Hello,

We sell pool equipment online and want a corded robot that cleans the floors of family pools. It needn't climb walls. Our buyers compare prices, so it belongs at the lower end of the middle range. We expect to sell 20,000 a year.

It must work in chlorinated water from 5 to 35 °C, to IP68 at 2.5 m, and live outdoors in the sun. Floors slope by up to 10 degrees. It should hold back sand from 0.2 mm upwards, carry 1 kg of wet debris, and turn back by itself when it meets a wall. Owners should be able to set its course by hand to suit their pool, and to empty and rinse it without tools.

We already have the supply box and floating cable: 24 V DC, 4.5 A, with two cores in a 7 mm sheath inside a 12 mm foam jacket. Please draw no more than 80 W.

Our carton takes 460 x 350 x 310 mm, leaving aside the loose cable. The robot may weigh 5 kg dry without its cable. People will lift it out full of water by whatever they can grab, including the cable, so allow for 150 N on either the handle or the cable. No opening to a moving blade may admit an 8 mm rod, even when the robot is open for cleaning.

Returns are what hurt us. The packed robot must survive a drop of 0.8 m on any face. Damaged cables will come to our repair bench, where we want to change them without opening the sealed electrics.

The maker is an injection moulder who assembles by hand. They have no plastic welding equipment, and they want few kinds of screw.

Kind regards,
Product manager, pool equipment

# The design

**What the pool and the parcel ask for**

At 2.5 m the water presses with 1000 × 9.81 × 2.5 = 24.5 kPa, or 0.25 bar. That is mild for a housing but constant for a shaft seal. The hard structural case is the lift: 150 N through the handle or the cable, with the body full of water. The parcel adds a drop, so whatever stands outermost must be tough or soft.

The carton, the 5 kg and the price all push towards few motors and few seals.

**One pump to clean and to drive**

Driven wheels or tracks would need their own motor, gearing and shaft seals besides the suction pump. The pump already throws water out, so I use its jet for propulsion and let four wheels run free.

The robot must also come back from a wall. Two pumps, one for each direction, would be simple to control. But the motor weighs 1.14 kg, and a second would bring 4.1 kg to 5.2 kg, over the limit. Instead one reversing motor has a shaft through both ends, with a propeller on each. Water enters under the tray, passes the filter and leaves at one end, while a flap shuts the other outlet. Reversing the motor swaps them.

I estimate 10 m³/h and 3.5 N of push, or about 3 N after the voltage drop in the cable. The robot should weigh about 6 N under water, so a 10 degree slope takes 6 × sin 10° = 1 N. With the brushes I expect 2.2 N in all. But 1 kg of sand in the tray adds 9.81 × (1 − 1 / 2.65) = 6.1 N of weight, and so 1.1 N on the slope. That makes 3.3 N, more than the push. All this needs a tank test.

**Turning the jet level**

The outlets sit on sloping pads, with their axes 50 degrees above level. A jet in that direction would waste much of its push on pressing the robot down. Seven curved vanes in each acetal outlet ring turn it 45 degrees, to nearly level. They are 1.3 thick at 7.5 pitch, so the 6.2 mm gaps also keep out the 8 mm rod.

For the course, a steered nozzle with its own actuator would cost another motor and seal. The ring simply turns by hand, 30 degrees each way, against squeezed foam. Seven dots mark steps of 10 degrees. The floats keep the weight on the wheels low, so that a turned jet can skid them.

**Motor and torque**

The motor gives 60 W at 2,800 rpm, which is 60 / 293 = 0.2 N m. I estimate 0.065 N m for the working propeller, 0.09 for the one churning behind its shut flap and 0.045 for four seals. That adds up to 0.2, so there is no reserve at the rated point. The peak of 0.5 N m covers starting. The motor draws 24 × 3.2 = 77 W.

The 17 W of loss must reach the water. The capsule therefore lies close round the motor's can, with a wall of about 3 mm. I expect the can to run some 30 K above the water, well below its 100 °C cut-out.

**Keeping water out**

Motor and controller share one capsule in glass-filled PBT, which takes up little water and keeps its bores true. Magnetic couplings would avoid rubbing seals, but a through shaft needs two of them, too dear here. Each end cap has two double-lip seals rated at 0.5 bar, with grease between them, and a radial O-ring of 71 x 2.5.

Supply and sensor leads enter by M12 connectors on the outside. Their codings differ, so they can't be swapped.

**Dirt in, dirt out**

Two inlet mouths, 14 mm above the floor, lie outside two brush rows. In either direction a mouth meets the dirt before a brush scatters it. Silicone flaps close the inlets when the pump stops, and drain flaps let the water out on lifting.

The filter is 150 micron cloth moulded into a domed PP frame. A clogged filter could see 0.04 bar over an ellipse of 336 x 196, or 0.004 × 51,700 = 207 N upwards. Six cross ribs and a post therefore stop on the pump unit and its cradles after 0.5 mm.

The shell's side panels snap over four barbs on the tray. Pulled outward, they free tray and filter without a tool. Screws would be stronger but would fail the brief.

**Lifting points**

The handle leaves about 37 mm for fingers above a hollow in the shell. Its four screws share the lift at 150 / 4 = 37.5 N each. In a level lift the barbs carry no more than that each, over 22 x 2 mm, or 0.85 MPa.

The filter's tabs back the tray's walls just above the barbs, but an owner may forget the filter after rinsing. On a plain floor the full tray would then sag, lean its walls in by about 3 mm, which is more than the 2 mm catch, and drop on bare feet. So two ribs under the floor, 14 deep, run from corner to corner between each facing pair of barbs. A third stands inside, 20 high, and stops short of the sides so that water still reaches the drains. With 75 N on each pair, I estimate that the floor's edges tilt by 0.022 rad, which brings the barbs in by 0.022 × 25 = 0.55 mm. Wall and latch panel bend by some 0.3 mm each, so about 0.8 mm of the catch remains.

A lift by the cable is harder. The cable leaves behind the middle, so the nose hangs low, the water runs there, and the front pair of barbs may carry nearly the whole 150 N. The movements then double, to 2 × (0.55 + 0.3 + 0.3) = 2.3 mm, and without the filter the tray could still drop.

Inside the shell, a two-piece clamp waves the cable's sheath between round teeth, three in each half, to keep the pull off the connector. A soft boot guides the cable above.

**Wheels that feel the wall**

The 130 mm wheels stand about 4 mm beyond the shell at the ends and 2.5 mm at the sides, so they are the bumpers. A sprung bumper with its own switch would add moving pieces. Instead, a potted Hall sensor inside the shell watches a magnet in one rear wheel, and the controller reverses the pump when the pulses stop. One pulse comes every π × 130 = 408 mm, so the robot pushes at the wall for a moment first.

**Sinking and landing upright**

Foam floats sit under the roof and a stainless bar of about 160 g lies on the tray's floor, so the robot lands on its wheels. Four 3 mm vents under the handle let the air out.

**Making 20,000 a year**

That volume pays for a mould for every plastic piece. Shell, tray, handle and wheels are ASA, for the sun. Ducts and cradles are ABS, since they lie in the shade of the shell. Flat flaps and foam rings are die cut. The ducts are glued in halves, as there is no welding. The 56 screws come in two diameters: 3.5 mm thread-forming and M4.

**Assembly and repair**

The tray gets its flaps, ballast, brushes, axles and wheels, then the filter. The motor, with its board, goes into the capsule from the rear, where all three leads are plugged in sight before the caps close. Propellers and ducts follow. The shell is fitted out upside down with handle, boot, floats, pump unit, cradles, clamp and sensor. The outlet rings snap in from outside, and the shell latches onto the tray.

To change a cable, the bench must release the outlet rings and lower the pump unit, because it covers the boot's screws. The capsule stays shut, but the job is slow.

**Check against the brief**

- Carton: met, at 416 x 310 x 273 mm; the cable must bend over within the 37 mm left above the boot.
- Mass: met, at an estimated 4.1 kg.
- 24 V and 80 W: not shown. The motor's 77 W rests on estimated torques and leaves only 3 W, and the start may draw more. The controller must cap the supply current at 80 / 24 = 3.3 A.
- IP68 at 2.5 m: to be tested; the seals are rated at twice the pressure.
- Sand from 0.2 mm: not shown; the 0.15 mm cloth holds it, but the frame's edge has no gasket and is to be tested, and given one if sand passes.
- 1 kg of debris: met; the tray holds well over a litre.
- 10 degree slope: missed on paper with 1 kg of sand, at 3.3 N against 3 N. Before release the brushes must drag less or the pump push harder.
- Turning back at walls and hand-set course: to be tested in a tank.
- Emptying without tools: met.
- 150 N on handle or cable: to be tested, above all the clamp's grip, and the latches without the filter, in a level and a tilted lift. A lift by the cable without the filter is not met on paper: the barbs could come in by 2.3 mm against a catch of 2 mm, and the full tray could then drop on bare feet. So before release the tray must be made stiff enough to hold 150 N on one pair of barbs. The model still lacks this.
- 8 mm rod: met, with 6.2 mm gaps at the vanes and 5.5 mm at the intake guard.
- Cable change with the electrics sealed: met, but slow.
- 0.8 m drop: to be tested.
- Water to 35 °C, chlorine and sun: to be tested. Acetal is the one to watch in chlorine.
- Hand assembly, no welding, few kinds of screw: met, with four kinds by size and head.
- Price: not costed.

The motor has no torque in reserve, and that stays open: the propeller must be reshaped to churn less behind its shut flap. One compromise remains: a shut flap lets about 2% of the flow back through the openings above the ring's hooks.

design.py (build123d, millimetres) builds the pieces and their assembly, and ends with product, the parts list, where each made piece names the folder of its shop programs. Its other words: bodies: what moves as one, the first standing still; joins: how the copies of a body hold; joints: a tree, each at 0 in the pose drawn; holds_by: the pair that keeps a setting, or hand, or load; stops: copies that meet at the end of a range; rolls: how it runs on the floor; cables: drawn only; order: each copy with the way it comes from, and how far; show: about six seconds of the product at work; along: threaded on before the wire is fixed; limbs: a latch, tab or flap that bends as part of its piece; yearly: how many are made in a year; spec: the ratings, loads, sizes and flows of such a product; drives: what moves each axis; tools: tool points with their payload; tolerances: datums, sizes and fits that matter, by piece. Part 1 of 2:

FILE: design.py
"""Corded jet-driven pool floor cleaner. One reversing pump draws water through the tray and filter and blows it out of either end."""

import math
from functools import cache

from build123d import *


WALL = 2.5
TAP_D, TAP_L, PILOT, CLEAR, BOSS = 3.5, 13, 2.9, 3.8, 7  # the thread-forming screw, its pilot, clearance hole and boss
FLANGED_L, FLANGE_D, FLANGE_T = 12, 11, 0.8  # the same screw with a washer head, for soft pieces
WASHER_D, WASHER_T = 12, 1  # ISO 7093 M4, captive on its screw
COLLAR_D, COLLAR_HOLE, SQUEEZED = 6, 6.2, 0.85  # a collar goes through each soft piece, and the screw's head seats on it

# Wheels and axles
WHEEL_D, WHEEL_W, WHEEL_Y = 130, 26, 129  # WHEEL_Y: the inner faces
AXLE_X, AXLE_Z, AXLE_D = 143, WHEEL_D / 2, 8
SPOKES, SPOKE_W, SPOKE_BACK, TREADS = 6, 17, 16, 36
BUSH_D, BUSH_L, BUSH_FLANGE, HUB_L = 11, 5, 1.5, 21
BEAD_Z, BEAD = 4.6, 0.15  # the ring that locks a bush in its hub
MAGNET_R, MAGNET_D, MAGNET_T, POTTING = 43, 6, 3, 0.8  # the magnet lies under epoxy
END_PLAY = 0.5
AXLE_HALF = WHEEL_Y + HUB_L + END_PLAY
AXLE_TAP, AXLE_DRILL = 12, 15  # depths of the M4 holes in the axle's ends

# Shell. The dome is lofted through sections that fan out from a cross axis: angle, then the radius at each of DOME_Y and where the side wall begins.
SEAM, SIDE, FAN_Z, BLEND = 68, 124.5, 40, 2
DOME_Y = (0, 42, 73, 99, 115)
DOME = [(0, 204, 204, 203, 200, 194, 178),
        (15, 207, 203, 197, 191, 185, 169),
        (30, 209, 201, 187, 176, 165, 148),
        (45, 202, 195, 181, 162, 143, 124),
        (60, 192, 187, 175, 151, 127, 107),
        (75, 184, 181, 169, 145, 120, 100),
        (90, 182, 179, 167, 143, 118, 98)]
CHEEK_Y, CHEEK_HALF, CHEEK_TOP, CHEEK_SWEEP, CHEEK_ROUND, ARCH_R = 151, 114, 151, 330, 21, 72
WELL_X, WELL_Y, ARCH_LEAN = 70, SIDE + 0.5, 4  # the wheel arches are hollow from below, with upright walls
LATCH_HALF, LATCH_FOOT, SLIT_W, SLIT_TOP = 58.5, 45, 4, 94
CATCH_Z, CATCH_X, BARB_L, BARB_Y, CATCH_PLAY, LATCH_OPEN = 54, 46, 22, 150.7, 0.25, 4  # each barb catches 2 deep
SCOOP, SCOOP_HALF = ((-54, 216), (8, 194), (83, 208)), 45
POST_Y, POST_L, POST_W, POST_TOP = 60, 62, 18, 225
VENT_X, VENT_D = 12, 3  # the dome's air leaves under the handle, so that the robot sinks
PAD_X, PAD_Z, PAD_TILT, PAD_R, PAD_HOLE_R = 150, 171.5, 40, 50, 33.4
STEER, DOTS, DOT_R = 30, 7, 62  # an outlet turns this far each way, along its scale
BOOT_X, BOOT_SEAT, BOOT_TOP, BOOT_D, BOOT_EAR, BOOT_FLANGE = -75, 196, 273, 28, 24, 3
BOOT_WELL_D, BOOT_WELL_Z = 33, 208  # the boot stands in a shallow well
CABLE_D, SHEATH_D = 12, 7

# Handle
HANDLE_HALF, HANDLE_TIP, HANDLE_WAIST, HANDLE_H, HANDLE_RISE = 74, 42, 18, 16, 6
HANDLE_SCREWS = [(x, y) for x in (-20, 20) for y in (-POST_Y, POST_Y)]

# Outlet covers, measured from the pad
RING_R, RING_TOP, SEAT_Z, DUCT_R, SPIGOT_R, SPIGOT_END = 46, 9.2, 10, 31, 33.3, -8
HOOKS, HOOK_SPAN, HOOK_R, KEY_R, KEY_SPAN = (80, 180, 280), 18, 34.4, 36, 4
GRID_Z, GRID_T, GRID_FOOT, GRID_RIBS, GRID_RIB_PITCH = 6.5, 1.3, -7, 4, 10  # the grid's ribs take the swirl out of the jet
VANES, VANE_PITCH, VANE_R, VANE_CENTRE, VANE_LEAN, VANE_TURN = 7, 7.5, 12, (10.3, 0.2), 5, 45  # its vanes turn the jet nearly level, with no gap over 7
BRIM_UNDER, BRIM_TOP, NECK_R = 3, 5, 38.2
FLAP_R, HINGE_X, HINGE_Z, KNUCKLE_W = 36.5, -40, 12, 17.4
FLAP_OPEN = PAD_TILT  # the open flap lies level over the jet
PIN_D, PIN_L = 2, 24
FOAM_OD, FOAM_ID, FOAM_T, FOAM_SQUEEZED = 87, 75, 3, 2

# Tray
RIM, FLOOR, TRAY_NOSE, TRAY_BOW, TRAY_SIDE, TRAY_CORNER, TRAY_DRAFT = 74, 28, 198, 500, 121.3, 23, 3
BAY_X, BAY_Y = 66.8, 147.8
GRIP_W, GRIP_DEEP, GRIP_TOP = 60, 12, 57  # room for the fingers behind each latch panel
INLET_X, INLET_L, INLET_W, INLET_LOW, INLET_TOP = 92, 160, 20, 14, 42  # either way, a mouth meets the dirt before a brush does
INLET_SCREW_X, INLET_SCREW_Y, RUBBER_T = INLET_X - 21.5, 45, 2
DRAIN_X, DRAIN_SCREW_X, DRAIN_SCREW_Y, SCREEN_T = 141, 116, 20, 0.5
FLOOR_RIBS = ((CATCH_X, 20), (165, 6))  # place and height; they stop short of the sides, so that the water reaches the drains
BEARER_X, BEARER_T, BEARER_L, BEARER_TOP = (CATCH_X - 6, CATCH_X + 6), 2.2, 286, 40  # ribs under the floor, which keep the barbs' walls upright in a level lift when the filter is missing
TIE_Y, TIE_T, TIE_TOP, TIE_ROUND = 120, 1.6, RIM - 1, 0.8  # the side walls run on through the bays, so that a tray full of water does not sag at its ends
BAY_DRAIN_Y, BAY_DRAIN_D = 125.5, 4  # each bay floods and drains from below, and its air leaves over the tie
BRUSH_X, TUFTS, TUFT_D, TUFT_PITCH, BRUSH_BACK, BRUSH_SCREW_X, BRUSH_SCREW_Y = 73, 43, 3, 5.5, 3, 65, (-85, 0, 85)
BALLAST_L, BALLAST_W, BALLAST_T, BALLAST_HOLE_Y, BALLAST_HOLE = 110, 16, 12, 42, 8.5  # it lies in the middle, so that the shell may go on either way round

# Filter
FILTER_T, MESH_T, MESH_L, MESH_W, MESH_RISE, MESH_SPAN = 2, 0.4, 364, 220, 11, (174, 103)
FILTER_NOSE, FILTER_SIDE, FILTER_CORNER, FILTER_GAP, FILTER_WING = 198.5, 121.5, 22, 0.4, 109
LAND = 1.2  # the shell lies on the frame's edge all round, and the pump's suction draws that joint shut
SHIELD_T, SHIELD_H = 2.4, SLIT_TOP - RIM + 3
SHIELD_X, SHIELD_Y = WELL_X - WALL - FILTER_GAP, CHEEK_Y - WALL - FILTER_GAP - 0.15
FILTER_BAR, FILTER_RIB_T, STOP_PLAY = 6, 1.7, 0.5

# Pump unit, measured from the middle of its shaft
PUMP_Z, CAPSULE_HALF, CAPSULE_R, CAPSULE_WALL, CAP_SCREW_R = 138, 64, 39, 3, 46
REGISTER_R, REGISTER_PLAY, CRUSH_RIBS, CRUSH_H = 36, 0.15, 8, 0.35  # each cap is centred in the capsule's bore by narrow ribs, which give where the mouldings run tight
ORING_BORE, ORING_CORD, ORING_SEAT_R, ORING_SEAT_L, LEAD_L, LEAD_ANGLE = 71, 2.5, 37.9, 3.4, 2, 20  # seat and lead-in after ISO 3601-2
POCKET_END, POCKET_R, POCKET_RIBS = -11, 35, 6  # the capsule's wall lies close round the motor's can and takes its heat to the water
PORT_X, PORT_Y, PORT_THREAD, PORT_PITCH, PORT_GRIP = -24, 46, 16, 1.5, 8  # for M12 panel connectors to IEC 61076-2
PLUG_Z, PLUG_ARM, PLUG_DIP = 29, 32, 25
CAP_T, CAP_SPIGOT, CAP_POST = 3.5, 9, 28
GUARD_BARS, GUARD_R, GUARD_W, GUARD_T = 32, 35.8, 3, 2.3  # they fence the intake, with gaps under 5.5
DUCT_POST_Y, DUCT_POST_Z = 41.5, 17
DUCT_SCREWS, DUCT_DOWELS = ([(a * DUCT_POST_Y, a * b * DUCT_POST_Z) for a in (-1, 1)] for b in (1, -1))
SEAL_D, SEAL_W, SEAL_SEAT, GREASE_L = 22, 7, 8, 2  # two 8 x 22 x 7 seals in each cap, with grease between them
SEAL_BORE, SEAL_BAND = SEAL_D - 0.05, 0.07  # for rubber-covered seals to ISO 6194-1; the widest moulded seat stays under the top of H8
NOSE_END = 2 * SEAL_SEAT + GREASE_L
SHAFT_D, JOURNAL_D, JOURNAL_FLATS = 8, 7, 5.6
PROP_X, PROP_L, PROP_R, PROP_PITCH, PROP_HUB_R, BLADES, BLADE_SPAN = 90, 12, 29.8, 38, 6.4, 3, 42
BLADE_Z, BLADE_CAMBER, BLADE_ROOT, BLADE_TIP, BLADE_CORNER = 8, 1, 3.6, 1.4, 3  # hollow towards its outlet, a blade bites when it blows and slips when it runs backwards
MOTOR_FACE, CAN_D, CAN_L, STACK_R, BELL_T = 51.5, 63, 85, 20, 10
MOTOR_PILOT, MOTOR_SCREW_R, STAND_OFF, BOARD_SCREW_R = 25, 20, 3.5, 24
LEAD_D, LEAD_R, LEAD_OUTLET = 1.8, 34.2, 235  # leads pass between board and capsule
BOARD_D, BOARD_HOLE, BOARD_T = 66, 13, 1.6
# Three unlike headers: place on the board, length, width, height, and height with the plug in
SOCKETS = {"J1": ((-16, 15), 9.8, 9.7, 9.7, 16.5),  # supply: JST VH, 2 poles
           "J2": ((0, -25), 9.7, 5.8, 9.9, 17.5),  # motor: Molex Micro-Fit 3.0, 2 poles
           "J3": ((17, 15), 9.9, 5.8, 7, 9.8)}  # sensor: JST XH, 3 poles
CRADLE_X, CRADLE_W, CRADLE_Y, CRADLE_TOP, CRADLE_EAR_T = 41, 11, 52, 190, 4.2
DUCT_EAR_T, DUCT_PEGS = 3, ((101, 36), (139, -35.5))
FLOAT_HALF, FLOAT_LOW, FLOAT_SCREW_X, FLOAT_SCREW_Y, FLOAT_SEAT, FLOAT_WEB = 60, 151, 42, 76, 178, 4
FLOAT_LEG, FLOAT_LEG_Y, FLOAT_LEAN = 52, 96, 3  # the floats leave about 6 N on the wheels, so that a turned jet can skid them
CLAMP_AT, CLAMP_HOLES, CLAMP_W, CLAMP_T = (BOOT_X, 62, 176), 10.5, 20, 3
CLAMP_TEETH, TOOTH_R, CLAMP_GAP = (-7, -1.4, 4.2), 1.5, 0.8 * SHEATH_D
SENSOR_AT, SENSOR_HOLES, SENSOR_T = (-131, -106.5, 107), 8, 3

PAD = Pos(PAD_X, 0, PAD_Z) * Rot(0, PAD_TILT, 0)  # z along the front jet, x downhill
ENDS = [Rot(0, 0, 0), Rot(0, 0, 180)]  # front, rear
FLIP = Rot(180, 0, 0)
CATCHES = [end * Pos(x, 0) for end in ENDS for x in (CATCH_X, -CATCH_X)]
ELBOW = (PAD_Z - PUMP_Z) / math.cos(math.radians(PAD_TILT))  # from the pad down the jet's axis to the pump's axis
ELBOW_X = PAD_X - ELBOW * math.sin(math.radians(PAD_TILT))
MOUTH_X = CAPSULE_HALF + CAP_POST
CAN_END = MOTOR_FACE - CAN_L
# Cross ribs of the filter frame: place, half length, and the underside of the cradle, duct mouth or duct boss on which each stops
FILTER_RIBS = [(CRADLE_X, SHIELD_Y - 1, PUMP_Z - CAPSULE_R - WALL), (MOUTH_X + 1, FILTER_SIDE - 3, PUMP_Z - DUCT_R - WALL - 3), (DUCT_PEGS[1][0], FILTER_SIDE - 3, PUMP_Z + DUCT_PEGS[1][1] - 3.25)]


def slope(degrees):
    return math.tan(math.radians(degrees))


def polar(r, degrees):
    return r * math.cos(math.radians(degrees)), r * math.sin(math.radians(degrees))


def mirrored(x, y):
    return [(a * x, b * y) for a in (1, -1) for b in (1, -1)]


def rod(d, z0, z1, draft=0, mode=Mode.ADD):
    """A round feature of diameter d at z0 that narrows by its draft on the way to z1."""
    h, way = abs(z1 - z0), Plane((0, 0, z0), x_dir=(1, 0, 0), z_dir=(0, 0, z1 - z0))
    add(Solid.make_cone(d / 2, d / 2 - h * slope(draft), h, way) if draft else Solid.make_cylinder(d / 2, h, way), mode=mode)


def pilot(z0, z1):
    """The cored hole for a thread-forming screw that enters at z0."""
    rod(PILOT, z0, z1, 0.6, Mode.SUBTRACT)


def collar(z, t):
    """On a boss's face at z, through a soft piece of thickness t, which is negative downward."""
    rod(COLLAR_D, z, z + SQUEEZED * t, 1)
    rod(CLEAR, z + SQUEEZED * t, z, 1, Mode.SUBTRACT)


def block(length, width, z0, z1, draft, r=0, mode=Mode.ADD):
    """A rectangular feature, with corners of radius r, that narrows by its draft on the way from z0 to z1."""
    with BuildPart() as feature:
        for z, less in ((z0, 0), (z1, abs(z1 - z0) * slope(draft))):
            with BuildSketch(Plane.XY.offset(z)):
                RectangleRounded(length - 2 * less, width - 2 * less, r - less) if r else Rectangle(length - 2 * less, width - 2 * less)
        loft(ruled=True)
    add(feature.part, mode=mode)


def turned(points, arc=360, mode=Mode.ADD):
    """A section (r, z, and a corner radius where there is one) revolved about z; a part of a turn lies evenly about +x."""
    with BuildPart() as feature:
        with BuildSketch(Plane.XZ):
            outline(points)
        revolve(axis=Axis.Z, revolution_arc=arc)
    add(feature.part, rotation=(0, 0, -arc / 2 if arc < 360 else 0), mode=mode)


def outline(points, mode=Mode.ADD):
    """A polygon in the open sketch; a third number rounds that corner."""
    with BuildSketch() as shape:
        add(Face(Wire.make_polygon([p[:2] for p in points])))
        for p in points:
            if len(p) > 2:
                fillet(shape.vertices().sort_by_distance((*p[:2], 0))[0], p[2])
    add(shape.sketch, mode=mode)


# ---------------------------------------------------------------- shell

def dome(inset):
    """The dome and its upright side walls, so far inside the skin."""
    rows = DOME + [(180 - angle, *radii) for angle, *radii in DOME[-2::-1]]
    sections = []
    for k, (angle, *radii) in enumerate(rows):
        out, across = Vector(polar(1, angle)[0], 0, polar(1, angle)[1]), Vector(0, 1, 0)
        side = lambda r: SIDE - inset - (FAN_Z + r * out.Z - SEAM) * slope(1)
        ys, half = (*DOME_Y, SIDE), []
        before, after = rows[abs(k - 1)], rows[k + 1 if k + 1 < len(rows) else k - 1]
        for j, (y, r) in enumerate(zip(DOME_Y, radii)):
            normal = Vector(radii[abs(j - 1)] - radii[j + 1], ys[j + 1] - ys[j - 1] if j else 1).normalized()
            along = normal.Y * (after[j + 1] - before[j + 1]) / (r * math.radians(30))
            depth = inset * math.hypot(1, along)
            half.append((y - depth * normal.X, r - depth * normal.Y))
        half.append((side(radii[-1]), radii[-1]))
        place = lambda y, r: Vector(0, 0, FAN_Z) + across * y + out * r
        crown = [place(-y, r) for y, r in half[:0:-1]] + [place(y, r) for y, r in half]
        feet = [place(-side(10), 10), place(side(10), 10)]
        steps = (0, 40, 72, 102, 124, 143)
        top = Edge.make_spline(crown, [(crown[0] - feet[0]).normalized(), (feet[1] - crown[-1]).normalized()], parameters=[-s for s in steps[:0:-1]] + list(steps), scale=False)
        sections.append(Wire([top, Edge.make_line(crown[-1], feet[1]), Edge.make_line(feet[1], feet[0]), Edge.make_line(feet[0], crown[0])]))
    return Solid.make_loft(sections)


def cheek(inset):
    """The bulge between the wheels on the +y side."""
    top, y = CHEEK_TOP - inset, CHEEK_Y - inset
    foot, shoulder = (0, 0) if inset else (1.2, -0.4)  # the wall thickens towards the latch's grooves
    pivot = Axis((0, 0, CHEEK_TOP - CHEEK_SWEEP), (0, 1, 0))
    with BuildPart() as body:
        with BuildSketch(Plane.YZ) as profile:
            outline([(105, 30), (y + foot + (SEAM - 30) * slope(1), 30), (y + shoulder - 75 * slope(1), top - 6, CHEEK_ROUND - inset), (105, top + 3)])
        revolve(profile.sketch.rotate(pivot, -30), axis=pivot, revolution_arc=60)
        block(2 * (CHEEK_HALF - inset), 400, SEAM - 40, CHEEK_TOP + 10, 0.7, mode=Mode.INTERSECT)
    return body.part


def wheel_wells(wall=0):
    """The corners in which the wheels stand; with wall, as the inside of the shell meets them."""
    with BuildPart() as wells:
        with Locations(*mirrored(WELL_X + 50, WELL_Y + 50)):
            block(100 + 2 * wall, 100 + 2 * wall, SEAM - 1, CHEEK_TOP + 10, -0.55 if wall else 0.55)
    return wells.part


def wheel_arches():
    """What the wheels cut out of the cheeks."""
    with BuildPart() as arches:
        with Locations(*[Pos(x, 0, AXLE_Z) * Rot(90, 0, 0) for x in (-AXLE_X, AXLE_X)]):
            Cylinder(ARCH_R, 4 * CHEEK_Y)
        with Locations(*ENDS):
            add(cheek(WALL))
        add(wheel_wells(), mode=Mode.INTERSECT)
    return arches.part


def pad(inset):
    """The shield-shaped seat of the front outlet."""
    with BuildPart() as body:
        for n, more, shift in ((-inset, -0.4 * inset, 0), (-18, 13 - 1.25 * inset, 3.5)):
            r = PAD_R + more
            with BuildSketch(Plane(PAD).offset(n)) as shield:
                with BuildLine():
                    Polyline((shift, r), (shift - r, r), (shift - r, -r), (shift, -r))
                    ThreePointArc((shift, -r), (shift + r, 0), (shift, r))
                make_face()
                fillet(shield.vertices().group_by(Axis.X)[0], 17 + more)
        loft(ruled=True)
        fillet(body.faces().sort_by(Axis(PAD))[-1].edges(), BLEND + 2 - inset)
    return body.part


def scoop(inset):
    """The hollow for the fingers under the handle."""
    arc = Edge.make_three_point_arc(*SCOOP)
    with BuildPart() as body:
        with BuildSketch(Plane.XZ):
            with Locations(arc.arc_center):
                Circle(arc.radius + inset)
        extrude(amount=SCOOP_HALF + inset + 1, both=True)
        fillet(body.edges().filter_by(GeomType.CIRCLE), 24 + inset)
        with Locations((arc.arc_center.X, 0, POST_TOP + 5)):
            Box(400, 200, 400, align=(Align.CENTER, Align.CENTER, Align.MIN), mode=Mode.SUBTRACT)
    return body.part


@cache
def hull(inset):
    """The shell's whole form as one solid, so far inside the skin; it runs on below the seam."""
    with BuildPart() as body:
        add(dome(inset))
        with Locations(*ENDS):
            add(cheek(inset))
        if not inset:
            fillet(body.edges(Select.NEW).group_by(Axis.Z, tol_digits=0)[-1], BLEND + 2)
        with Locations(*[end * PAD for end in ENDS]):
            rod(150, -inset, 20, mode=Mode.SUBTRACT)
        with Locations(*ENDS):
            add(pad(inset))
        if not inset:
            fillet(body.edges(Select.NEW), BLEND + 3)
        with Locations((0, POST_Y), (0, -POST_Y)):
            block(POST_L - 2 * inset, POST_W - 2 * inset, POST_TOP - inset, 185, -1.5, 6 - inset)
        if not inset:
            fillet(body.edges(Select.NEW), BLEND)
        add(scoop(inset), mode=Mode.SUBTRACT)
        if not inset:
            fillet(body.edges(Select.NEW), BLEND + 0.5)
        with Locations((BOOT_X, 0)):
            rod(BOOT_WELL_D + 2 * inset, BOOT_WELL_Z - inset, POST_TOP, -2, Mode.SUBTRACT)
    return body.part


BOOT_SCREWS = [(BOOT_X, y) for y in (-BOOT_EAR, BOOT_EAR)]
CLAMP_SCREWS = [(CLAMP_AT[0] + x, CLAMP_AT[1]) for x in (-CLAMP_HOLES, CLAMP_HOLES)]
SENSOR_SCREWS = [(SENSOR_AT[0] + x, SENSOR_AT[1]) for x in (-SENSOR_HOLES, SENSOR_HOLES)]
# Bosses under the roof: places, height of the face, depth of the hole
SHELL_BOSSES = [(mirrored(CRADLE_X, CRADLE_Y), CRADLE_TOP, 18), (mirrored(FLOAT_SCREW_X, FLOAT_SCREW_Y), FLOAT_SEAT, 20), (BOOT_SCREWS, BOOT_SEAT, 11),
                (CLAMP_SCREWS[:1], CLAMP_AT[2] + CLAMP_T, 15), (CLAMP_SCREWS[1:], CLAMP_AT[2] + CLAMP_T, 21), (SENSOR_SCREWS[:1], SENSOR_AT[2], 19), (SENSOR_SCREWS[1:], SENSOR_AT[2], 27)]


def filter_land():
    """What the shell's walls gain above the filter frame's edge and above its shields"""
    low = RIM + FILTER_T
    with BuildPart() as land:
        block(2 * FILTER_NOSE + 20, 2 * SIDE, low, 135, 0)
        add(Solid.make_loft([tray_plan(z, LAND + (z - low) * slope(0.6), FILTER_NOSE, FILTER_CORNER, FILTER_SIDE).wire() for z in (low - 1, 136)], True), mode=Mode.SUBTRACT)
        block(2 * FILTER_WING + 23, 2 * CHEEK_Y, low - 1, 136, 0.6, mode=Mode.SUBTRACT)
        with BuildSketch(Plane.YZ):
            y = SHIELD_Y - SHIELD_H * slope(1) - LAND + 0.2
            outline([(y, RIM + SHIELD_H + 0.1), (CHEEK_Y, RIM + SHIELD_H + 0.1), (CHEEK_Y, 140), (y - 0.45, 140)])
            mirror(about=Plane.YZ)
        extrude(amount=WELL_X, both=True)
    return land.part


def shell_room():
    """The inside of the shell, less its bosses and ribs"""
    with BuildPart() as room:
        add(hull(WALL))
        add(wheel_wells(WALL), mode=Mode.SUBTRACT)
        add(filter_land(), mode=Mode.SUBTRACT)
        for x, y in ((FILTER_WING, WELL_Y), (WELL_X, SHIELD_Y - 1.2)):  # the walls of the wheel arches stand on the frame
            block(2 * (x + FILTER_GAP), 2 * (y + FILTER_GAP), RIM + FILTER_T, SEAM - 2, -0.6)
        with BuildPart(mode=Mode.SUBTRACT):
            for spots, z, _ in SHELL_BOSSES:
                with Locations(*spots):
                    rod(BOSS, z, POST_TOP, -0.6)
            with Locations((BOOT_X, 0)):  # collar round the boot
                rod(BOOT_D + 4.5, BOOT_SEAT, POST_TOP, -1.5)
            with Locations(*[(x, y - 7) for x, y in CLAMP_SCREWS]):  # ribs that take the cable's pull
                block(1.3, 18, CLAMP_AT[2] + CLAMP_T + 1, POST_TOP, -0.6)
            with Locations(*mirrored(198, 30), *mirrored(193, 75)):  # ribs that hold the filter down
                block(18, 1.3, RIM + FILTER_T, 135, -0.6)
            with Locations(*mirrored(160, SIDE - 3)):
                block(1.3, 14, RIM + FILTER_T, 125, -0.6)
            with Locations(*mirrored(80, SIDE - 3)):
                block(1.1, 14, RIM + FILTER_T, 155, -0.55)
        with BuildPart(mode=Mode.SUBTRACT):  # saddles for the capsule
            with Locations((CRADLE_X, 0), (-CRADLE_X, 0)):
                block(1.4, 50, PUMP_Z + 28, 218, -0.6)
            with Locations((0, 0, PUMP_Z)):
                Cylinder(CAPSULE_R, 120, rotation=(0, 90, 0), mode=Mode.SUBTRACT)
    return room.part


def under_rim():
    """All that lies below the rim and the latch panels, with the panels' slits and the notches for the axle bosses."""
    edge, slit = LATCH_HALF + SLIT_W, SLIT_W / 2 - 0.5
    with BuildPart() as below:
        with BuildSketch(Plane.XZ):
            half = [(LATCH_HALF - 0.4, LATCH_FOOT, 6), (LATCH_HALF + 0.2, SLIT_TOP, slit), (edge - 0.2, SLIT_TOP, slit), (edge + 0.1, SEAM), (300, SEAM), (300, 0)]
            outline(half + [(-x, *rest) for x, *rest in half[::-1]])
            with Locations((AXLE_X, AXLE_Z), (-AXLE_X, AXLE_Z)):
                Circle(8.5)
        extrude(amount=300, both=True)
    return below.part


@cache
def make_shell():
    with BuildPart() as notch:  # its ends stop the outlet ring's key
        rod(2 * KEY_R + 1, -WALL - 1, 1)
        with Locations((KEY_R, 0)):
            Box(KEY_R, 2 * polar(KEY_R, STEER + KEY_SPAN / 2)[1], 10, mode=Mode.INTERSECT)
    with BuildPart() as shell:
        add(hull(0))
        add(shell_room(), mode=Mode.SUBTRACT)
        with BuildPart(mode=Mode.PRIVATE) as skin:  # behind each wheel the cheek runs out on a slant
            with BuildSketch(Plane.XZ.offset(-WELL_Y)):
                half = [(CHEEK_HALF + (AXLE_Z + ARCH_R - z) * slope(ARCH_LEAN), z) for z in (SEAM - 1, AXLE_Z + ARCH_R - 10)]
                outline(half + [(CHEEK_HALF - 4, z) for _, z in half[::-1]])
            extrude(amount=2, both=True)
            mirror(about=Plane.YZ)
        with Locations(*ENDS):
            add(skin.part)
        add(under_rim(), mode=Mode.SUBTRACT)
        add(wheel_arches(), mode=Mode.SUBTRACT)
        with BuildPart(mode=Mode.PRIVATE) as catch:  # grooves in the latch panels, open at their edges
            with BuildSketch(Plane.YZ):
                outline([(CHEEK_Y - 4, CATCH_Z - CATCH_PLAY), (BARB_Y, CATCH_Z - CATCH_PLAY), (BARB_Y, CATCH_Z + 3), (CHEEK_Y - 4, CATCH_Z + 11)])
            extrude(amount=LATCH_HALF + 1 - CATCH_X, both=True)
        with Locations(*CATCHES):
            add(catch.part, mode=Mode.SUBTRACT)
        for spots, z, depth in SHELL_BOSSES:
            with Locations(*spots):
                pilot(z, z + depth)
        with Locations(*BOOT_SCREWS):
            collar(BOOT_SEAT, -BOOT_FLANGE)
        with Locations(*mirrored(FLOAT_SCREW_X, FLOAT_SCREW_Y)):
            collar(FLOAT_SEAT, -FLOAT_WEB)
        for spots, d in ((HANDLE_SCREWS, CLEAR), (mirrored(VENT_X, POST_Y), VENT_D)):
            with Locations(*spots):
                rod(d, POST_TOP - WALL - 1, POST_TOP + 1, mode=Mode.SUBTRACT)
        with Locations((BOOT_X, 0)):
            rod(BOOT_D + 0.3, BOOT_SEAT - 1, POST_TOP, -1, Mode.SUBTRACT)
        with Locations(*[end * PAD for end in ENDS]):
            rod(2 * PAD_HOLE_R, -WALL - 1, 1, mode=Mode.SUBTRACT)
            add(notch.part, mode=Mode.SUBTRACT)
        with BuildPart(mode=Mode.SUBTRACT):  # the steering scales
            for k in range(DOTS):
                sight = Axis((PAD * Pos(*polar(DOT_R, STEER * (2 * k / (DOTS - 1) - 1)), 20)).position, -Plane(PAD).z_dir)
                spot, normal = hull(0).find_intersection_points(sight)[0]
                with Locations(*[end * Pos(spot + normal * (4.3 if k % 3 else 4)) for end in ENDS]):
                    Sphere(4.6)
    return shell.part


def grip(inset):
    """The handle's form, so far inside its skin, with z = 0 on the posts."""
    with BuildPart() as body:
        with BuildSketch(Plane.XY.offset(-1)):
            waist, tip, end = HANDLE_WAIST - inset, HANDLE_TIP - inset, HANDLE_HALF - inset
            quarter = [(waist, 37 + 0.4 * inset, 22 + inset), (tip, 59 + 0.4 * inset, 8 - inset), (tip, end, 6 - inset)]
            half = [(x, -y, r) for x, y, r in quarter[::-1]] + quarter
            outline(half + [(-x, -y, r) for x, y, r in half])
        extrude(amount=HANDLE_H + 3, taper=2)
        with Locations((0, 0, HANDLE_H - 85)):
            Cylinder(85 - inset, 3 * HANDLE_HALF, rotation=(90, 0, 0), mode=Mode.INTERSECT)
        fillet(body.faces().sort_by(SortBy.AREA).filter_by(lambda f: f.center().Z > HANDLE_H / 2 and f.area > 2000)[-1].edges(), 3 - inset * 0.9)
    return body.part


def under_handle():
    """The room below the handle, which arches between the posts."""
    with BuildPart() as body:
        with BuildSketch(Plane.YZ):
            half = [(34, HANDLE_RISE, 25), (POST_Y - POST_W / 2, 0), (120, 0), (120, -60)]
            outline(half + [(-y, *rest) for y, *rest in half[::-1]])
        extrude(amount=90, both=True)
    return body.part


def make_handle():
    with BuildPart() as handle:
        add(grip(0))
        with BuildPart(mode=Mode.SUBTRACT):  # cored from below, round its ribs and bosses
            add(grip(WALL))
            with Locations((-6, 0), (6, 0)):
                block(1.2, 2 * HANDLE_HALF, -2, HANDLE_H, -0.6, mode=Mode.SUBTRACT)
            with Locations(*HANDLE_SCREWS):
                rod(BOSS, -2, HANDLE_H, -0.6, Mode.SUBTRACT)
        add(under_handle(), mode=Mode.SUBTRACT)
        with Locations(*HANDLE_SCREWS):
            pilot(0, TAP_L - WALL + 0.8)
    return handle.part


def make_cable_boot():
    """z = 0 is the top of the flange, which lies under the shell's collar."""
    high, r = BOOT_TOP - BOOT_SEAT, BOOT_D / 2
    with BuildPart() as boot:
        with BuildSketch():
            Circle(r + 3.5)
            SlotCenterToCenter(2 * BOOT_EAR, 12, rotation=90)
        extrude(amount=-BOOT_FLANGE)
        turned([(0, 0), (r, 0), (r - 0.3, 13), (8, high, 0.8), (0, high)])
        turned([(0, -BOOT_FLANGE), (r - 3.5, -BOOT_FLANGE), (r - 4, 13), (CABLE_D / 2 + 0.1, high - 25), (CABLE_D / 2 - 0.1, high), (0, high)], mode=Mode.SUBTRACT)
        with Locations((0, BOOT_EAR), (0, -BOOT_EAR)):
            Hole(COLLAR_HOLE / 2)
    return boot.part


def clamp_channel(length):
    """The cable's way through one half of the clamp, with its round teeth and flared ends."""
    end, deep = CLAMP_W / 2, SHEATH_D / 2 + 0.4
    with BuildPart() as channel:
        with BuildSketch(Plane.YZ):
            half = [(length / 2, 0), (length / 2, -deep - 1), (end, -deep - 1), (end - 1.5, -deep)]
            outline(half + [(-y, z) for y, z in half[::-1]])
            with Locations(*[(y, -CLAMP_GAP / 2 - TOOTH_R) for y in CLAMP_TEETH]):
                Circle(TOOTH_R, mode=Mode.SUBTRACT)
        extrude(amount=SHEATH_D, both=True)
        block(SHEATH_D + 0.8, length + 2, 0, -SHEATH_D, 3, mode=Mode.INTERSECT)
    return channel.part


def make_cable_clamp():
    """One of two like halves, whose teeth stand between each other's and wave the cable's sheath. z = 0 is their joint, and the cable runs along y"""
    with BuildPart() as clamp:
        block(2 * CLAMP_HOLES + 8, CLAMP_W, 0, -CLAMP_T, 1, 3)
        block(SHEATH_D + 5.6, CLAMP_W, 0, -SHEATH_D / 2 - CLAMP_T, 1)
        add(clamp_channel(2 * CLAMP_W), mode=Mode.SUBTRACT)
        with Locations((CLAMP_HOLES, 0), (-CLAMP_HOLES, 0)):
            Hole(CLEAR / 2)
    return clamp.part


def make_float():
    """Closed-cell foam under the roof on the +y side, with a leg that hangs into the cheek; z = 0 lies above the cables"""
    seat = FLOAT_SEAT - FLOAT_LOW
    with BuildPart() as foam:
        with BuildSketch(Plane.YZ):
            outline([(40, 0), (FLOAT_LEG_Y, 0), (FLOAT_LEG_Y + FLOAT_LEG * slope(FLOAT_LEAN), -FLOAT_LEG), (145.6, -FLOAT_LEG), (144.5, -16, 18), (115, -9, 5), (106, 5, 10), (83, 31, 20), (61, 44, 10), (40, 44)])
        extrude(amount=FLOAT_HALF + 3, both=True)
        with BuildPart(mode=Mode.INTERSECT):  # its middle reaches in between the cradles
            with Locations((0, CRADLE_Y + 55)):
                block(2 * FLOAT_HALF + 3, 100, -FLOAT_LEG, 50, 2, 7)
            with Locations((0, CAPSULE_R + 23)):
                block(2 * (CRADLE_X - 8), 40, 0, 50, 2, 5)
        with Locations((FLOAT_SCREW_X, FLOAT_SCREW_Y), (-FLOAT_SCREW_X, FLOAT_SCREW_Y)):
            rod(16, 0, seat - FLOAT_WEB, 2, Mode.SUBTRACT)
            rod(BOSS + 2, seat, 50, -3, Mode.SUBTRACT)
            rod(COLLAR_HOLE, 0, seat, mode=Mode.SUBTRACT)
    return foam.part


# ---------------------------------------------------------------- outlets

def hook_window():
    """The opening above a hook of the outlet ring"""
    with BuildPart() as window:
        turned([(SPIGOT_R - 0.2, -WALL), (HOOK_R + 0.6, -WALL), (HOOK_R + 1.3, 11), (SPIGOT_R - 0.45, 11)], HOOK_SPAN + 6)
        with Locations((HOOK_R, 0)):
            block(12, 2 * polar(HOOK_R, HOOK_SPAN / 2)[1], -WALL, 11, -3, mode=Mode.INTERSECT)
    return window.part


def on_vane(side, angle):
    """A point (x, z) of the middle vane, where it leans by that angle; side is 1 on its back and -1 in its hollow."""
    x, z = polar(VANE_R + side * GRID_T / 2, angle)
    return VANE_CENTRE[0] - x, VANE_CENTRE[1] + z


def under_vanes():
    """The saw-toothed room under the vanes, in which their ribs lie"""
    foot, lip = on_vane(1, VANE_LEAN), on_vane(-1, VANE_TURN)
    with BuildSketch() as tooth:
        outline([(foot[0], GRID_FOOT), (lip[0] + 1, GRID_FOOT), (lip[0] + 1, foot[1]), lip, on_vane(0, 30), foot])
    with BuildPart() as teeth:
        with BuildSketch(Plane.XZ):
            outline([(-SPIGOT_R, GRID_FOOT), (SPIGOT_R, GRID_FOOT), (SPIGOT_R, foot[1]), (-SPIGOT_R, foot[1])])
            with GridLocations(VANE_PITCH, 0, VANES, 1):
                add(tooth.sketch)
        extrude(amount=SPIGOT_R, both=True)
    return teeth.part


def grid_room():
    """The grid hangs in the bore above the roots of the hooks, and leaves them room to spring"""
    with BuildPart() as room:
        turned([(0, GRID_FOOT), (DUCT_R - 2, GRID_FOOT), (DUCT_R - 1.2, GRID_Z - 1), (DUCT_R + 0.6, GRID_Z - 1), (DUCT_R + 0.6, RING_TOP), (0, RING_TOP)])
    return room.part


def outlet_grid():
    """Curved vanes on straight ribs, which aim the jet and keep fingers from the propeller"""
    with BuildSketch() as vane:
        with BuildLine():
            for side in (1, -1):
                ThreePointArc(*[on_vane(side, angle) for angle in (VANE_LEAN, VANE_TURN / 2, VANE_TURN)])
            for angle in (VANE_LEAN, VANE_TURN):
                Line(on_vane(1, angle), on_vane(-1, angle))
        make_face()
    with BuildPart() as grid:
        with GridLocations(0, GRID_RIB_PITCH, 1, GRID_RIBS):
            block(2 * SPIGOT_R, GRID_T, GRID_FOOT, RING_TOP, -0.6)
        add(under_vanes(), mode=Mode.INTERSECT)
        with BuildSketch(Plane.XZ):
            with GridLocations(VANE_PITCH, 0, VANES, 1):
                add(vane.sketch)
        extrude(amount=SPIGOT_R, both=True)
        add(grid_room(), mode=Mode.INTERSECT)
    return grid.part


def make_outlet_ring():
    """z = 0 is the shell's pad, x points downhill."""
    with BuildPart() as ring:
        turned([(RING_R, 0.3), (RING_R - 0.1, BRIM_TOP, 2), (NECK_R + 0.2, BRIM_TOP, 1), (NECK_R, RING_TOP, 0.8), (SPIGOT_R, RING_TOP), (SPIGOT_R, SEAT_Z), (DUCT_R + 0.1, SEAT_Z), (DUCT_R, GRID_Z),
                (DUCT_R + 0.2, SPIGOT_END), (SPIGOT_R - 0.6, SPIGOT_END), (SPIGOT_R - 0.2, SPIGOT_END + 1), (SPIGOT_R, 6.8), (36, 6.8), (36.2, BRIM_UNDER), (39, BRIM_UNDER),
                (39.2, FOAM_SQUEEZED), (41, FOAM_SQUEEZED), (41.2, BRIM_UNDER), (43.8, BRIM_UNDER), (43.9, 0.3)])
        with BuildPart(mode=Mode.PRIVATE) as lug:
            with BuildSketch(Plane.XZ):
                outline([(37.2, 4), (RING_R - 1, 4), (RING_R - 1, 0.3), (RING_R + 0.6, 0.3), (RING_R + 0.3, 9.6, 4), (37.2, 10.6, 0.8)])
            extrude(amount=1.5, both=True)
            with Locations((42, 0)):
                block(14, 2.8, 0.3, 12, 2, mode=Mode.INTERSECT)
        with PolarLocations(0, 9, -144, 324):
            add(lug.part)
        add(outlet_grid())
        with Locations(*[Rot(0, 0, angle) for angle in HOOKS]):  # sprung hooks, each under a window
            add(hook_window(), mode=Mode.SUBTRACT)
            turned([(32, -WALL), (HOOK_R, -WALL), (HOOK_R, -WALL - 0.8), (32.5, SPIGOT_END + 0.5), (32, SPIGOT_END + 0.5)], HOOK_SPAN - 2)
            turned([(30, GRID_Z - 1), (DUCT_R + 0.1, GRID_Z - 1), (DUCT_R + 0.55, 3), (DUCT_R + 0.7, SPIGOT_END), (30, SPIGOT_END)], HOOK_SPAN, Mode.SUBTRACT)
        with Locations(*[Rot(0, 0, angle + side * HOOK_SPAN / 2) * Pos(32.5, 0) for angle in HOOKS for side in (-1, 1)]):
            block(5, 2, SPIGOT_END, GRID_Z - 1, 1, mode=Mode.SUBTRACT)
        with BuildPart():  # key between the steering stops
            turned([(32.5, -WALL), (KEY_R, -WALL), (KEY_R + 0.2, 7.5), (32.5, 7.5)], KEY_SPAN + 2)
            with Locations((34, 0)):
                block(10, 2 * polar(KEY_R, KEY_SPAN / 2)[1], -WALL, 7.5, -0.6, mode=Mode.INTERSECT)
        with Locations((HINGE_X - 3.6, 0)):  # the bar that stops the flap's tail
            block(2.6, PIN_L - 2, BRIM_TOP - 1.2, RING_TOP + 0.2, 2, 1.2)
        with BuildPart(mode=Mode.PRIVATE) as ear:
            with BuildSketch(Plane.XZ):
                outline([(HINGE_X - 3.6, 4), (HINGE_X + 3.6, 4), (HINGE_X + 2.9, HINGE_Z + 2.8, 2.6), (HINGE_X - 2.9, HINGE_Z + 2.8, 2.6)])
            extrude(amount=2, both=True)
            with Locations((HINGE_X, 0)):
                block(12, 3.2, 4, 16, 0.7, mode=Mode.INTERSECT)
        with Locations((0, PIN_L / 2 - 1.5), (0, 1.5 - PIN_L / 2)):
            add(ear.part)
        with Locations(Pos(HINGE_X, 0, HINGE_Z) * Rot(90, 0, 0)):
            rod(PIN_D - 0.05, -PIN_L, PIN_L, mode=Mode.SUBTRACT)
    return ring.part


def make_outlet_flap():
    """Drawn shut, in the ring's frame."""
    top, tail = SEAT_Z + WALL, HINGE_Z - RING_TOP - 0.2
    with BuildPart() as flap:
        turned([(0, SEAT_Z), (FLAP_R, SEAT_Z), (FLAP_R - 0.1, top, 1.2), (0, top)])
        with BuildSketch(Plane.XZ):  # neck, knuckle and the tail that stops the flap when it is open
            outline([(HINGE_X, SEAT_Z), (10 - FLAP_R, SEAT_Z), (10 - FLAP_R, top), (HINGE_X, HINGE_Z + 2.1)])
            with Locations(Pos(HINGE_X, HINGE_Z)):
                Circle(2.3)
            with Locations(Pos(HINGE_X, HINGE_Z) * Rot(0, 0, -FLAP_OPEN)):
                outline([(0, 0), (-1, -1.9), (-3, -tail), (-4.2, -tail), (-4.2, -1, 0.7), (-1.5, 1)])
        extrude(amount=KNUCKLE_W / 2, both=True)
        with Locations(Rot(0, 0, 30), Rot(0, 0, -30)):  # two arcs with a stud at each end, and a longer one with the pointer
            turned([(25.8, top - 1), (28.2, top - 1), (28, top + 1.3, 0.7), (26, top + 1.3, 0.7)], 38)
        turned([(32.2, top - 1), (34.2, top - 1), (34, top + 1, 0.6), (32.4, top + 1, 0.6)], 76)
        with Locations(*[polar(27, angle) for angle in (-49, -11, 11, 49)], (32.5, 0)):
            turned([(0, top - 1), (2.3, top - 1), (2.1, top + 1.7, 1.2), (0, top + 1.7)])
        with Locations(Pos(HINGE_X, 0, HINGE_Z) * Rot(90, 0, 0)):
            rod(PIN_D + 0.25, -KNUCKLE_W, KNUCKLE_W, mode=Mode.SUBTRACT)
    return flap.part


def make_foam_ring():
    """Seals each side of the pad, and brakes the outlet ring"""
    with BuildPart() as foam:
        rod(FOAM_OD, 0, FOAM_T)
        Hole(FOAM_ID / 2)
    return foam.part


# ---------------------------------------------------------------- wheels

def wheel_window(z, more):
    """The opening between two spokes, so much larger than its narrowest outline."""
    with BuildSketch(Plane.XY.offset(z)) as window:
        apex = (SPOKE_W / 2 - more) / math.sin(math.pi / SPOKES)
        with Locations((apex, 0)):
            outline([(0, 0), polar(80, -180 / SPOKES), polar(80, 180 / SPOKES)])
        Circle(WHEEL_D / 2 - 7.8 + more, mode=Mode.INTERSECT)
        fillet(window.vertices(), 3.6 + more)
    return window.sketch


BUSHES = [Pos(0, 0, 0), Pos(0, 0, HUB_L) * FLIP]


def bead(r, high, half):
    """The section of a bush's ring, or of its groove."""
    return [(r, BEAD_Z - half - 0.4), (r + high, BEAD_Z - half), (r + high, BEAD_Z + half), (r, BEAD_Z + half + 0.4)]


def make_wheel():
    """z = 0 is the inner side; the spoke with the magnet points along -y."""
    r, face = WHEEL_D / 2, WHEEL_W - 1
    with BuildPart() as wheel:
        turned([(0, SPOKE_BACK), (r - 3.6, SPOKE_BACK), (r - 3.4, 0.5), (r - 2.9, 0), (r - 0.3, 0, 2), (r, face - 2), (r - 0.9, WHEEL_W - 0.6), (r - 2, WHEEL_W), (r - 3.3, WHEEL_W), (r - 4.2, face),
                (17.4, face), (16.8, WHEEL_W, 0.5), (15.4, WHEEL_W, 0.5), (14.4, face - 1), (0, face - 1)])
        with BuildPart(mode=Mode.SUBTRACT):  # the spokes are channels, open at the back
            turned([(0, SPOKE_BACK), (r - 3.8, SPOKE_BACK), (r - 3.9, face - 2.8), (15, face - 2.8), (14, face - 3.5), (0, face - 3.5)])
            with PolarLocations(0, SPOKES):
                add(Solid.make_loft([wheel_window(z, more).wire() for z, more in ((SPOKE_BACK - 1, 1.8), (face, 2))], True), mode=Mode.SUBTRACT)
        turned([(17.9, 2), (19.5, 2), (19.8, face - 1), (17.6, face - 1)])
        rod(16, BUSH_FLANGE, face - 2, -0.6)
        with PolarLocations(13, SPOKES, 180 / SPOKES):
            block(11, 1.2, 3, face - 2, -0.6)
        with Locations((0, -MAGNET_R)):
            rod(MAGNET_D + 3.2, 0, face - 2, -0.6)
            rod(MAGNET_D + 0.15, 0, POTTING + MAGNET_T, mode=Mode.SUBTRACT)
            rod(MAGNET_D - 1.4, 0, face - 3.5, 0.6, Mode.SUBTRACT)
        with PolarLocations(0, SPOKES):
            add(Solid.make_loft([wheel_window(z, more).wire() for z, more in ((SPOKE_BACK - 0.5, 0), (face - 0.8, 0.15), (face + 0.2, 1.1))], True), mode=Mode.SUBTRACT)
        with PolarLocations(38, SPOKES, 180 / SPOKES):  # a groove along each spoke
            block(32, 5.4, face + 0.2, face - 1, 35, 2.6, Mode.SUBTRACT)
        with PolarLocations(r - 0.1, TREADS, 180 / TREADS):
            rod(2, -1, WHEEL_W, 0.6, Mode.SUBTRACT)
        with Locations(*BUSHES):  # seats of the bushes
            seat, end = BUSH_D / 2 - 0.05, BUSH_FLANGE + BUSH_L + 0.3
            turned([(0, BUSH_FLANGE), (seat, BUSH_FLANGE), *bead(seat, BEAD + 0.07, 0.45), (seat, end), (0, end)], mode=Mode.SUBTRACT)
        rod(BUSH_D - 1.2, 0, HUB_L, 1, Mode.SUBTRACT)
        rod(14, HUB_L - BUSH_FLANGE, WHEEL_W, -2, Mode.SUBTRACT)
    return wheel.part


def make_wheel_bush():
    """z = 0 is the thrust face of its flange"""
    r, end = AXLE_D / 2 + 0.15, BUSH_FLANGE + BUSH_L
    with BuildPart() as bush:
        turned([(r + 0.4, 0), (6.8, 0), (6.8, BUSH_FLANGE), (BUSH_D / 2, BUSH_FLANGE), *bead(BUSH_D / 2, BEAD, 0.25), (BUSH_D / 2, end - 0.8), (BUSH_D / 2 - 0.4, end), (r, end), (r, 0.4)])
    return bush.part


def make_axle():
    """Along z, about its middle. It is plain from end to end, since every wall that the wheels meet bends it; the hub screws keep it in the tray"""
    r = AXLE_D / 2
    with BuildPart() as axle:
        turned([(0, 0), (r, 0), (r, AXLE_HALF - 0.5), (r - 0.5, AXLE_HALF),
                (2, AXLE_HALF), (2, AXLE_HALF - AXLE_TAP), (1.65, AXLE_HALF - AXLE_TAP), (1.65, AXLE_HALF - AXLE_DRILL), (0, AXLE_HALF - AXLE_DRILL - 1)])
        mirror(about=Plane.XY)
    return axle.part


# ---------------------------------------------------------------- tray

def tray_plan(z, inset, nose=TRAY_NOSE, corner=TRAY_CORNER, side=TRAY_SIDE):
    """The tray's outline without its side bays."""
    with BuildSketch(Plane.XY.offset(z)) as plan:
        Rectangle(2 * nose + 10, 2 * (side - inset))
        for way in (1, -1):
            with Locations((way * (nose - TRAY_BOW), 0)):
                add(Face(Wire.make_circle(TRAY_BOW - inset)).rotate(Axis.Z, 90), mode=Mode.INTERSECT)
        fillet(plan.vertices(), corner - inset)
    return plan.sketch


@cache
def tub(inset):
    """The tray's form as one solid, so far inside its skin."""
    low = FLOOR + inset
    with BuildPart() as body:
        add(Solid.make_loft([tray_plan(z, inset + (RIM - z) * slope(TRAY_DRAFT)).wire() for z in (low, RIM)], True))
        fillet(body.faces().sort_by(Axis.Z)[0].edges(), 19 - inset)
        with BuildPart() as bays:
            block(2 * (BAY_X - inset), 2 * (BAY_Y - inset), RIM, low, TRAY_DRAFT)
            fillet(bays.edges().group_by(Axis.Z)[0].filter_by(Axis.X), 16 - inset)
        with BuildPart(mode=Mode.PRIVATE) as hollow:  # for the fingers
            with BuildSketch(Plane.YZ):
                back, top = BAY_Y - GRIP_DEEP - 1 - inset, GRIP_TOP + inset
                outline([(back - (top - INLET_LOW) * slope(1.5), INLET_LOW), (CHEEK_Y, INLET_LOW), (CHEEK_Y, top + 1), (back, top, 4 + inset)])
            extrude(amount=GRIP_W, both=True)
            block(GRIP_W + 2 * inset, 3 * BAY_Y, INLET_LOW, RIM, 1.5, mode=Mode.INTERSECT)
        with Locations(*ENDS):
            add(hollow.part, mode=Mode.SUBTRACT)
    return body.part


def both_ends(x, ys):
    return [(a * x, y) for a in (1, -1) for y in ys]


INLET_SCREWS, DRAIN_SCREWS, BRUSH_SCREWS = mirrored(INLET_SCREW_X, INLET_SCREW_Y), mirrored(DRAIN_SCREW_X, DRAIN_SCREW_Y), both_ends(BRUSH_SCREW_X, BRUSH_SCREW_Y)
BALLAST_SCREWS = [(0, y) for y in (-BALLAST_HOLE_Y, BALLAST_HOLE_Y)]
BALLAST_TOP = FLOOR + WALL + BALLAST_T


@cache
def make_tray():
    inside, middle = FLOOR + WALL, FLOOR + WALL / 2
    with BuildPart() as tray:
        add(tub(0))
        add(tub(WALL), mode=Mode.SUBTRACT)
        with Locations((INLET_X, 0), (-INLET_X, 0)):  # inlet chimneys and mouths
            for z in (INLET_TOP, INLET_LOW):
                block(INLET_W + 5, INLET_L + 5, middle, z, 1.5, 7.5)
            for z in (INLET_TOP + 1, INLET_LOW - 1):
                block(INLET_W, INLET_L, middle, z, -1.5, 5, Mode.SUBTRACT)
        block(BALLAST_W + 10, 4, middle, INLET_LOW, 1)  # a skid as low as the mouths
        with Locations(*INLET_SCREWS):
            rod(BOSS, INLET_TOP, middle, -1)
            pilot(INLET_TOP, inside)
            collar(INLET_TOP, RUBBER_T)
        with Locations(*BALLAST_SCREWS):
            rod(BOSS, BALLAST_TOP - 0.1, middle, -1)
            pilot(BALLAST_TOP, inside - 1)
        for spots, t in ((DRAIN_SCREWS, RUBBER_T), (BRUSH_SCREWS, BRUSH_BACK)):
            with Locations(*spots):
                rod(BOSS, FLOOR + 13.5, middle, -1)
                pilot(FLOOR, FLOOR + 11.5)
                collar(FLOOR, -t)
        with BuildSketch(Plane.XY.offset(FLOOR)):  # drain grilles
            with Locations((DRAIN_X, 0), (-DRAIN_X, 0)):
                with GridLocations(5, 30, 6, 2):
                    SlotOverall(26, 2, rotation=90)
        extrude(amount=WALL, mode=Mode.SUBTRACT)
        for x, high in FLOOR_RIBS:
            with Locations((x, 0), (-x, 0)):
                block(1.8, 170, middle, inside + high, 0.6)
        with BuildPart():  # bearers, which run up the outside of the bays' corners
            with Locations(*[(way * x, 0) for x in BEARER_X for way in (1, -1)]):
                block(BEARER_T, BEARER_L, BEARER_TOP, INLET_LOW, 0.6)
            add(tub(WALL / 2), mode=Mode.SUBTRACT)
        with BuildPart():  # ties across the bays
            with BuildSketch(Plane.YZ):
                foot = TIE_T / 2 + (TIE_TOP - inside) * slope(0.55)
                half = [(TIE_T / 2, TIE_TOP), (foot, inside, TIE_ROUND), (foot + 2 * TIE_ROUND, inside), (foot + 2 * TIE_ROUND, middle)]
                with Locations((TIE_Y, 0), (-TIE_Y, 0)):
                    outline([(-y, *rest) for y, *rest in half] + half[::-1])
            extrude(amount=BAY_X, both=True)
            add(tub(WALL / 2), mode=Mode.INTERSECT)
        with Locations((0, BAY_DRAIN_Y), (0, -BAY_DRAIN_Y)):
            rod(BAY_DRAIN_D, FLOOR - 1, inside + 1, 1, Mode.SUBTRACT)
        with Locations(*[end * Pos(x, 0, AXLE_Z) * Rot(-90, 0, 0) for end in ENDS for x in (AXLE_X, -AXLE_X)]):  # axle bosses
            rod(15, TRAY_SIDE - WALL, WHEEL_Y - END_PLAY, 1.5)
            rod(AXLE_D + 0.2, TRAY_SIDE - 6, WHEEL_Y, mode=Mode.SUBTRACT)
        with BuildPart(mode=Mode.PRIVATE) as barb:  # the latch panels snap over these
            with BuildSketch(Plane.YZ):
                outline([(BAY_Y - 2, CATCH_Z), (BARB_Y, CATCH_Z), (BARB_Y, CATCH_Z + 1.5), (BAY_Y - 1.5, CATCH_Z + 10)])
            extrude(amount=BARB_L / 2, both=True)
        with Locations(*CATCHES):
            add(barb.part)
    return tray.part


def make_brush():
    """z = 0 is the top of its back, x = 0 the row of tufts, whose soft tips sweep the floor."""
    length = TUFTS * TUFT_PITCH
    with BuildPart() as brush:
        with Locations((-5, 0)):
            block(16, length, 0, -BRUSH_BACK, 2, 2)
        with GridLocations(0, TUFT_PITCH, 1, TUFTS):
            rod(TUFT_D, -BRUSH_BACK, -FLOOR, 1.2)
        with Locations(*[(BRUSH_SCREW_X - BRUSH_X, y) for y in BRUSH_SCREW_Y]):
            Hole(COLLAR_HOLE / 2)
    return brush.part

def make_inlet_flap():
    """x = 0 is the line of its screws"""
    near, far = (INLET_X - INLET_SCREW_X + side * (INLET_W / 2 + 4) for side in (-1, 1))
    end, inner, outer = INLET_L / 2 + 5, INLET_SCREW_Y - 7, INLET_SCREW_Y + 7
    with BuildPart() as flap:
        with BuildSketch():
            half = [(far, end, 7), (near, end, 7), (near, outer, 3), (-6.5, outer, 4), (-6.5, inner, 4), (near, inner, 3)]
            outline(half + [(x, -y, r) for x, y, r in half[::-1]])
        extrude(amount=RUBBER_T)
        with Locations((0, INLET_SCREW_Y), (0, -INLET_SCREW_Y)):
            Hole(COLLAR_HOLE / 2)
    return flap.part


def make_drain_flap():
    """x = 0 is the line of its screws"""
    with BuildPart() as flap:
        with BuildSketch():
            with Locations((19, 0)):
                RectangleRounded(52, 68, 5)
        extrude(amount=RUBBER_T)
        with Locations((0, DRAIN_SCREW_Y), (0, -DRAIN_SCREW_Y)):
            Hole(COLLAR_HOLE / 2)
    return flap.part


def make_drain_screen():
    """Keeps the silt in the tray while the water runs out"""
    with BuildPart() as screen:
        with BuildSketch():
            RectangleRounded(40, 70, 4)
        extrude(amount=SCREEN_T)
    return screen.part


def make_ballast():
    with BuildPart() as bar:
        Box(BALLAST_W, BALLAST_L, BALLAST_T, align=(Align.CENTER, Align.CENTER, Align.MIN))
        with Locations((0, BALLAST_HOLE_Y), (0, -BALLAST_HOLE_Y)):
            Hole(BALLAST_HOLE / 2)
    return bar.part


# ---------------------------------------------------------------- filter; z = 0 lies on the tray's rim

def vault(lift, floor):
    """The filter's shallow dome, lifted so far above the underside of the mesh, on a slab that reaches down to floor."""
    along, across = ((span ** 2 + MESH_RISE ** 2) / (2 * MESH_RISE) for span in MESH_SPAN)
    pivot = Axis((0, 0, MESH_RISE - along), (0, 1, 0))
    with BuildPart() as body:
        with BuildSketch(Plane.YZ) as profile:
            with Locations((0, MESH_RISE - across)):
                Circle(across + lift)
            Rectangle(2 * MESH_SPAN[1] + 40, 4 * MESH_RISE, mode=Mode.INTERSECT)
        revolve(profile.sketch.rotate(pivot, -10), axis=pivot, revolution_arc=20)
        split(bisect_by=Plane.XY.offset(floor))
        with Locations((0, 0, floor)):
            Box(600, 400, lift - floor, align=(Align.CENTER, Align.CENTER, Align.MIN))
    return body.part


def make_filter_mesh():
    with BuildPart() as mesh:
        add(vault(MESH_T, -2))
        add(vault(0, -3), mode=Mode.SUBTRACT)
        Box(MESH_L, MESH_W, 60, mode=Mode.INTERSECT)
    return mesh.part


def filter_windows():
    with BuildSketch() as windows:
        Ellipse(MESH_SPAN[0] - 6, MESH_SPAN[1] - 5)
        Rectangle(MESH_L, FILTER_BAR, mode=Mode.SUBTRACT)
        with Locations(*[(way * x, 0) for x, _, _ in FILTER_RIBS for way in (1, -1)]):
            Rectangle(FILTER_BAR, MESH_W, mode=Mode.SUBTRACT)
    return windows.sketch


def filter_rib(x, half, stop):
    """It stands across the frame, highest in the middle, where it stops on the pump when a clogged filter is drawn up."""
    top = stop - STOP_PLAY - RIM
    with BuildPart() as rib:
        with BuildSketch(Plane.YZ.offset(x)):
            side = [(half, 1), (half - 0.2, FILTER_T + 7, 3), (45, top, 40)]
            outline(side + [(-y, *rest) for y, *rest in side[::-1]])
        extrude(amount=FILTER_RIB_T, both=True)
        with Locations((x, 0)):
            block(FILTER_RIB_T, 3 * half, 0, top + 1, 0.55, mode=Mode.INTERSECT)
        add(vault(1, -3), mode=Mode.SUBTRACT)
    return rib.part


FILTER_POST = PUMP_Z - POCKET_R - STOP_PLAY - RIM


def make_filter_frame():
    with BuildPart() as shield:  # a wall behind each latch's slits, which is also the frame's grip
        block(2 * SHIELD_X, 2 * SHIELD_Y, FILTER_T, SHIELD_H, 1)
        block(2 * (SHIELD_X - SHIELD_T), 2 * (SHIELD_Y - SHIELD_T), FILTER_T, SHIELD_H, -1.5, mode=Mode.SUBTRACT)
        block(2 * WELL_X, 2 * SHIELD_Y - 24, FILTER_T, SHIELD_H, -3, mode=Mode.SUBTRACT)
    with BuildPart() as frame:
        add(vault(FILTER_T, -2))
        add(vault(0, -3), mode=Mode.SUBTRACT)
        with BuildSketch(Plane.XY.offset(-5)):
            add(tray_plan(0, 0, FILTER_NOSE, FILTER_CORNER, FILTER_SIDE))
            for x, y in ((FILTER_WING, WELL_Y), (WELL_X, SHIELD_Y - 1.2), (SHIELD_X, SHIELD_Y)):
                Rectangle(2 * x, 2 * y)
        extrude(amount=30, mode=Mode.INTERSECT)
        add(shield.part)
        with BuildPart(mode=Mode.SUBTRACT):  # room for the mesh, which is moulded in
            add(vault(MESH_T, -4))
            Box(MESH_L, MESH_W, 60, mode=Mode.INTERSECT)
        extrude(filter_windows(), amount=30, dir=(0, 0, 1), mode=Mode.SUBTRACT)
        ribs = [filter_rib(*sizes) for sizes in FILTER_RIBS]
        with Locations(*ENDS):
            add(ribs)
        block(4, 4, MESH_RISE + 1, FILTER_POST, 1.5, 1)  # stops on the capsule
        with Locations((0, BAY_Y - WALL - 1.6), (0, WALL + 1.6 - BAY_Y)):  # tabs inside the tray's wall
            block(2 * (BAY_X - WALL) - 1.5, 1.8, 0.5, -5, 2)
    return frame.part


# ---------------------------------------------------------------- pump unit

ALONG_X = Rot(0, 90, 0)


def capsule_mouth():
    """The section of either end's bore, from the register out over the O-ring's seat and its lead-in."""
    end, seat = CAPSULE_HALF, CAPSULE_HALF - LEAD_L - ORING_SEAT_L
    return [(REGISTER_R, MOTOR_FACE + CAPSULE_WALL), (REGISTER_R, seat), (ORING_SEAT_R, seat), (ORING_SEAT_R, end - LEAD_L), (ORING_SEAT_R + LEAD_L * slope(LEAD_ANGLE), end), (0, end)]


def front_bore():
    """Along z: the front mouth, and the holes in the bulkhead that carries the motor."""
    with BuildPart() as bore:
        turned([(0, MOTOR_FACE + CAPSULE_WALL), *capsule_mouth()])
        rod(MOTOR_PILOT + 0.1, MOTOR_FACE, CAPSULE_HALF)
        with Locations((MOTOR_SCREW_R, 0), (-MOTOR_SCREW_R, 0)):
            rod(4.5, MOTOR_FACE, CAPSULE_HALF)
    return bore.part


def rear_bore():
    """Along z: the rear mouth, the room for board and leads, and the motor's pocket with the ribs that centre the can."""
    r = CAN_D / 2
    with BuildPart() as bore:
        turned([(0, MOTOR_FACE), (r + 0.2, MOTOR_FACE), (r + 0.8, POCKET_END), (REGISTER_R - 0.4, POCKET_END - 4), *[(a, -z) for a, z in capsule_mouth()]])
        with PolarLocations(0, POCKET_RIBS):
            turned([(r + 0.05, MOTOR_FACE), (r + 2, MOTOR_FACE), (r + 2, POCKET_END + 0.5), (r + 0.9, POCKET_END + 0.5), (r + 0.05, POCKET_END + 3)], 3, Mode.SUBTRACT)
    return bore.part
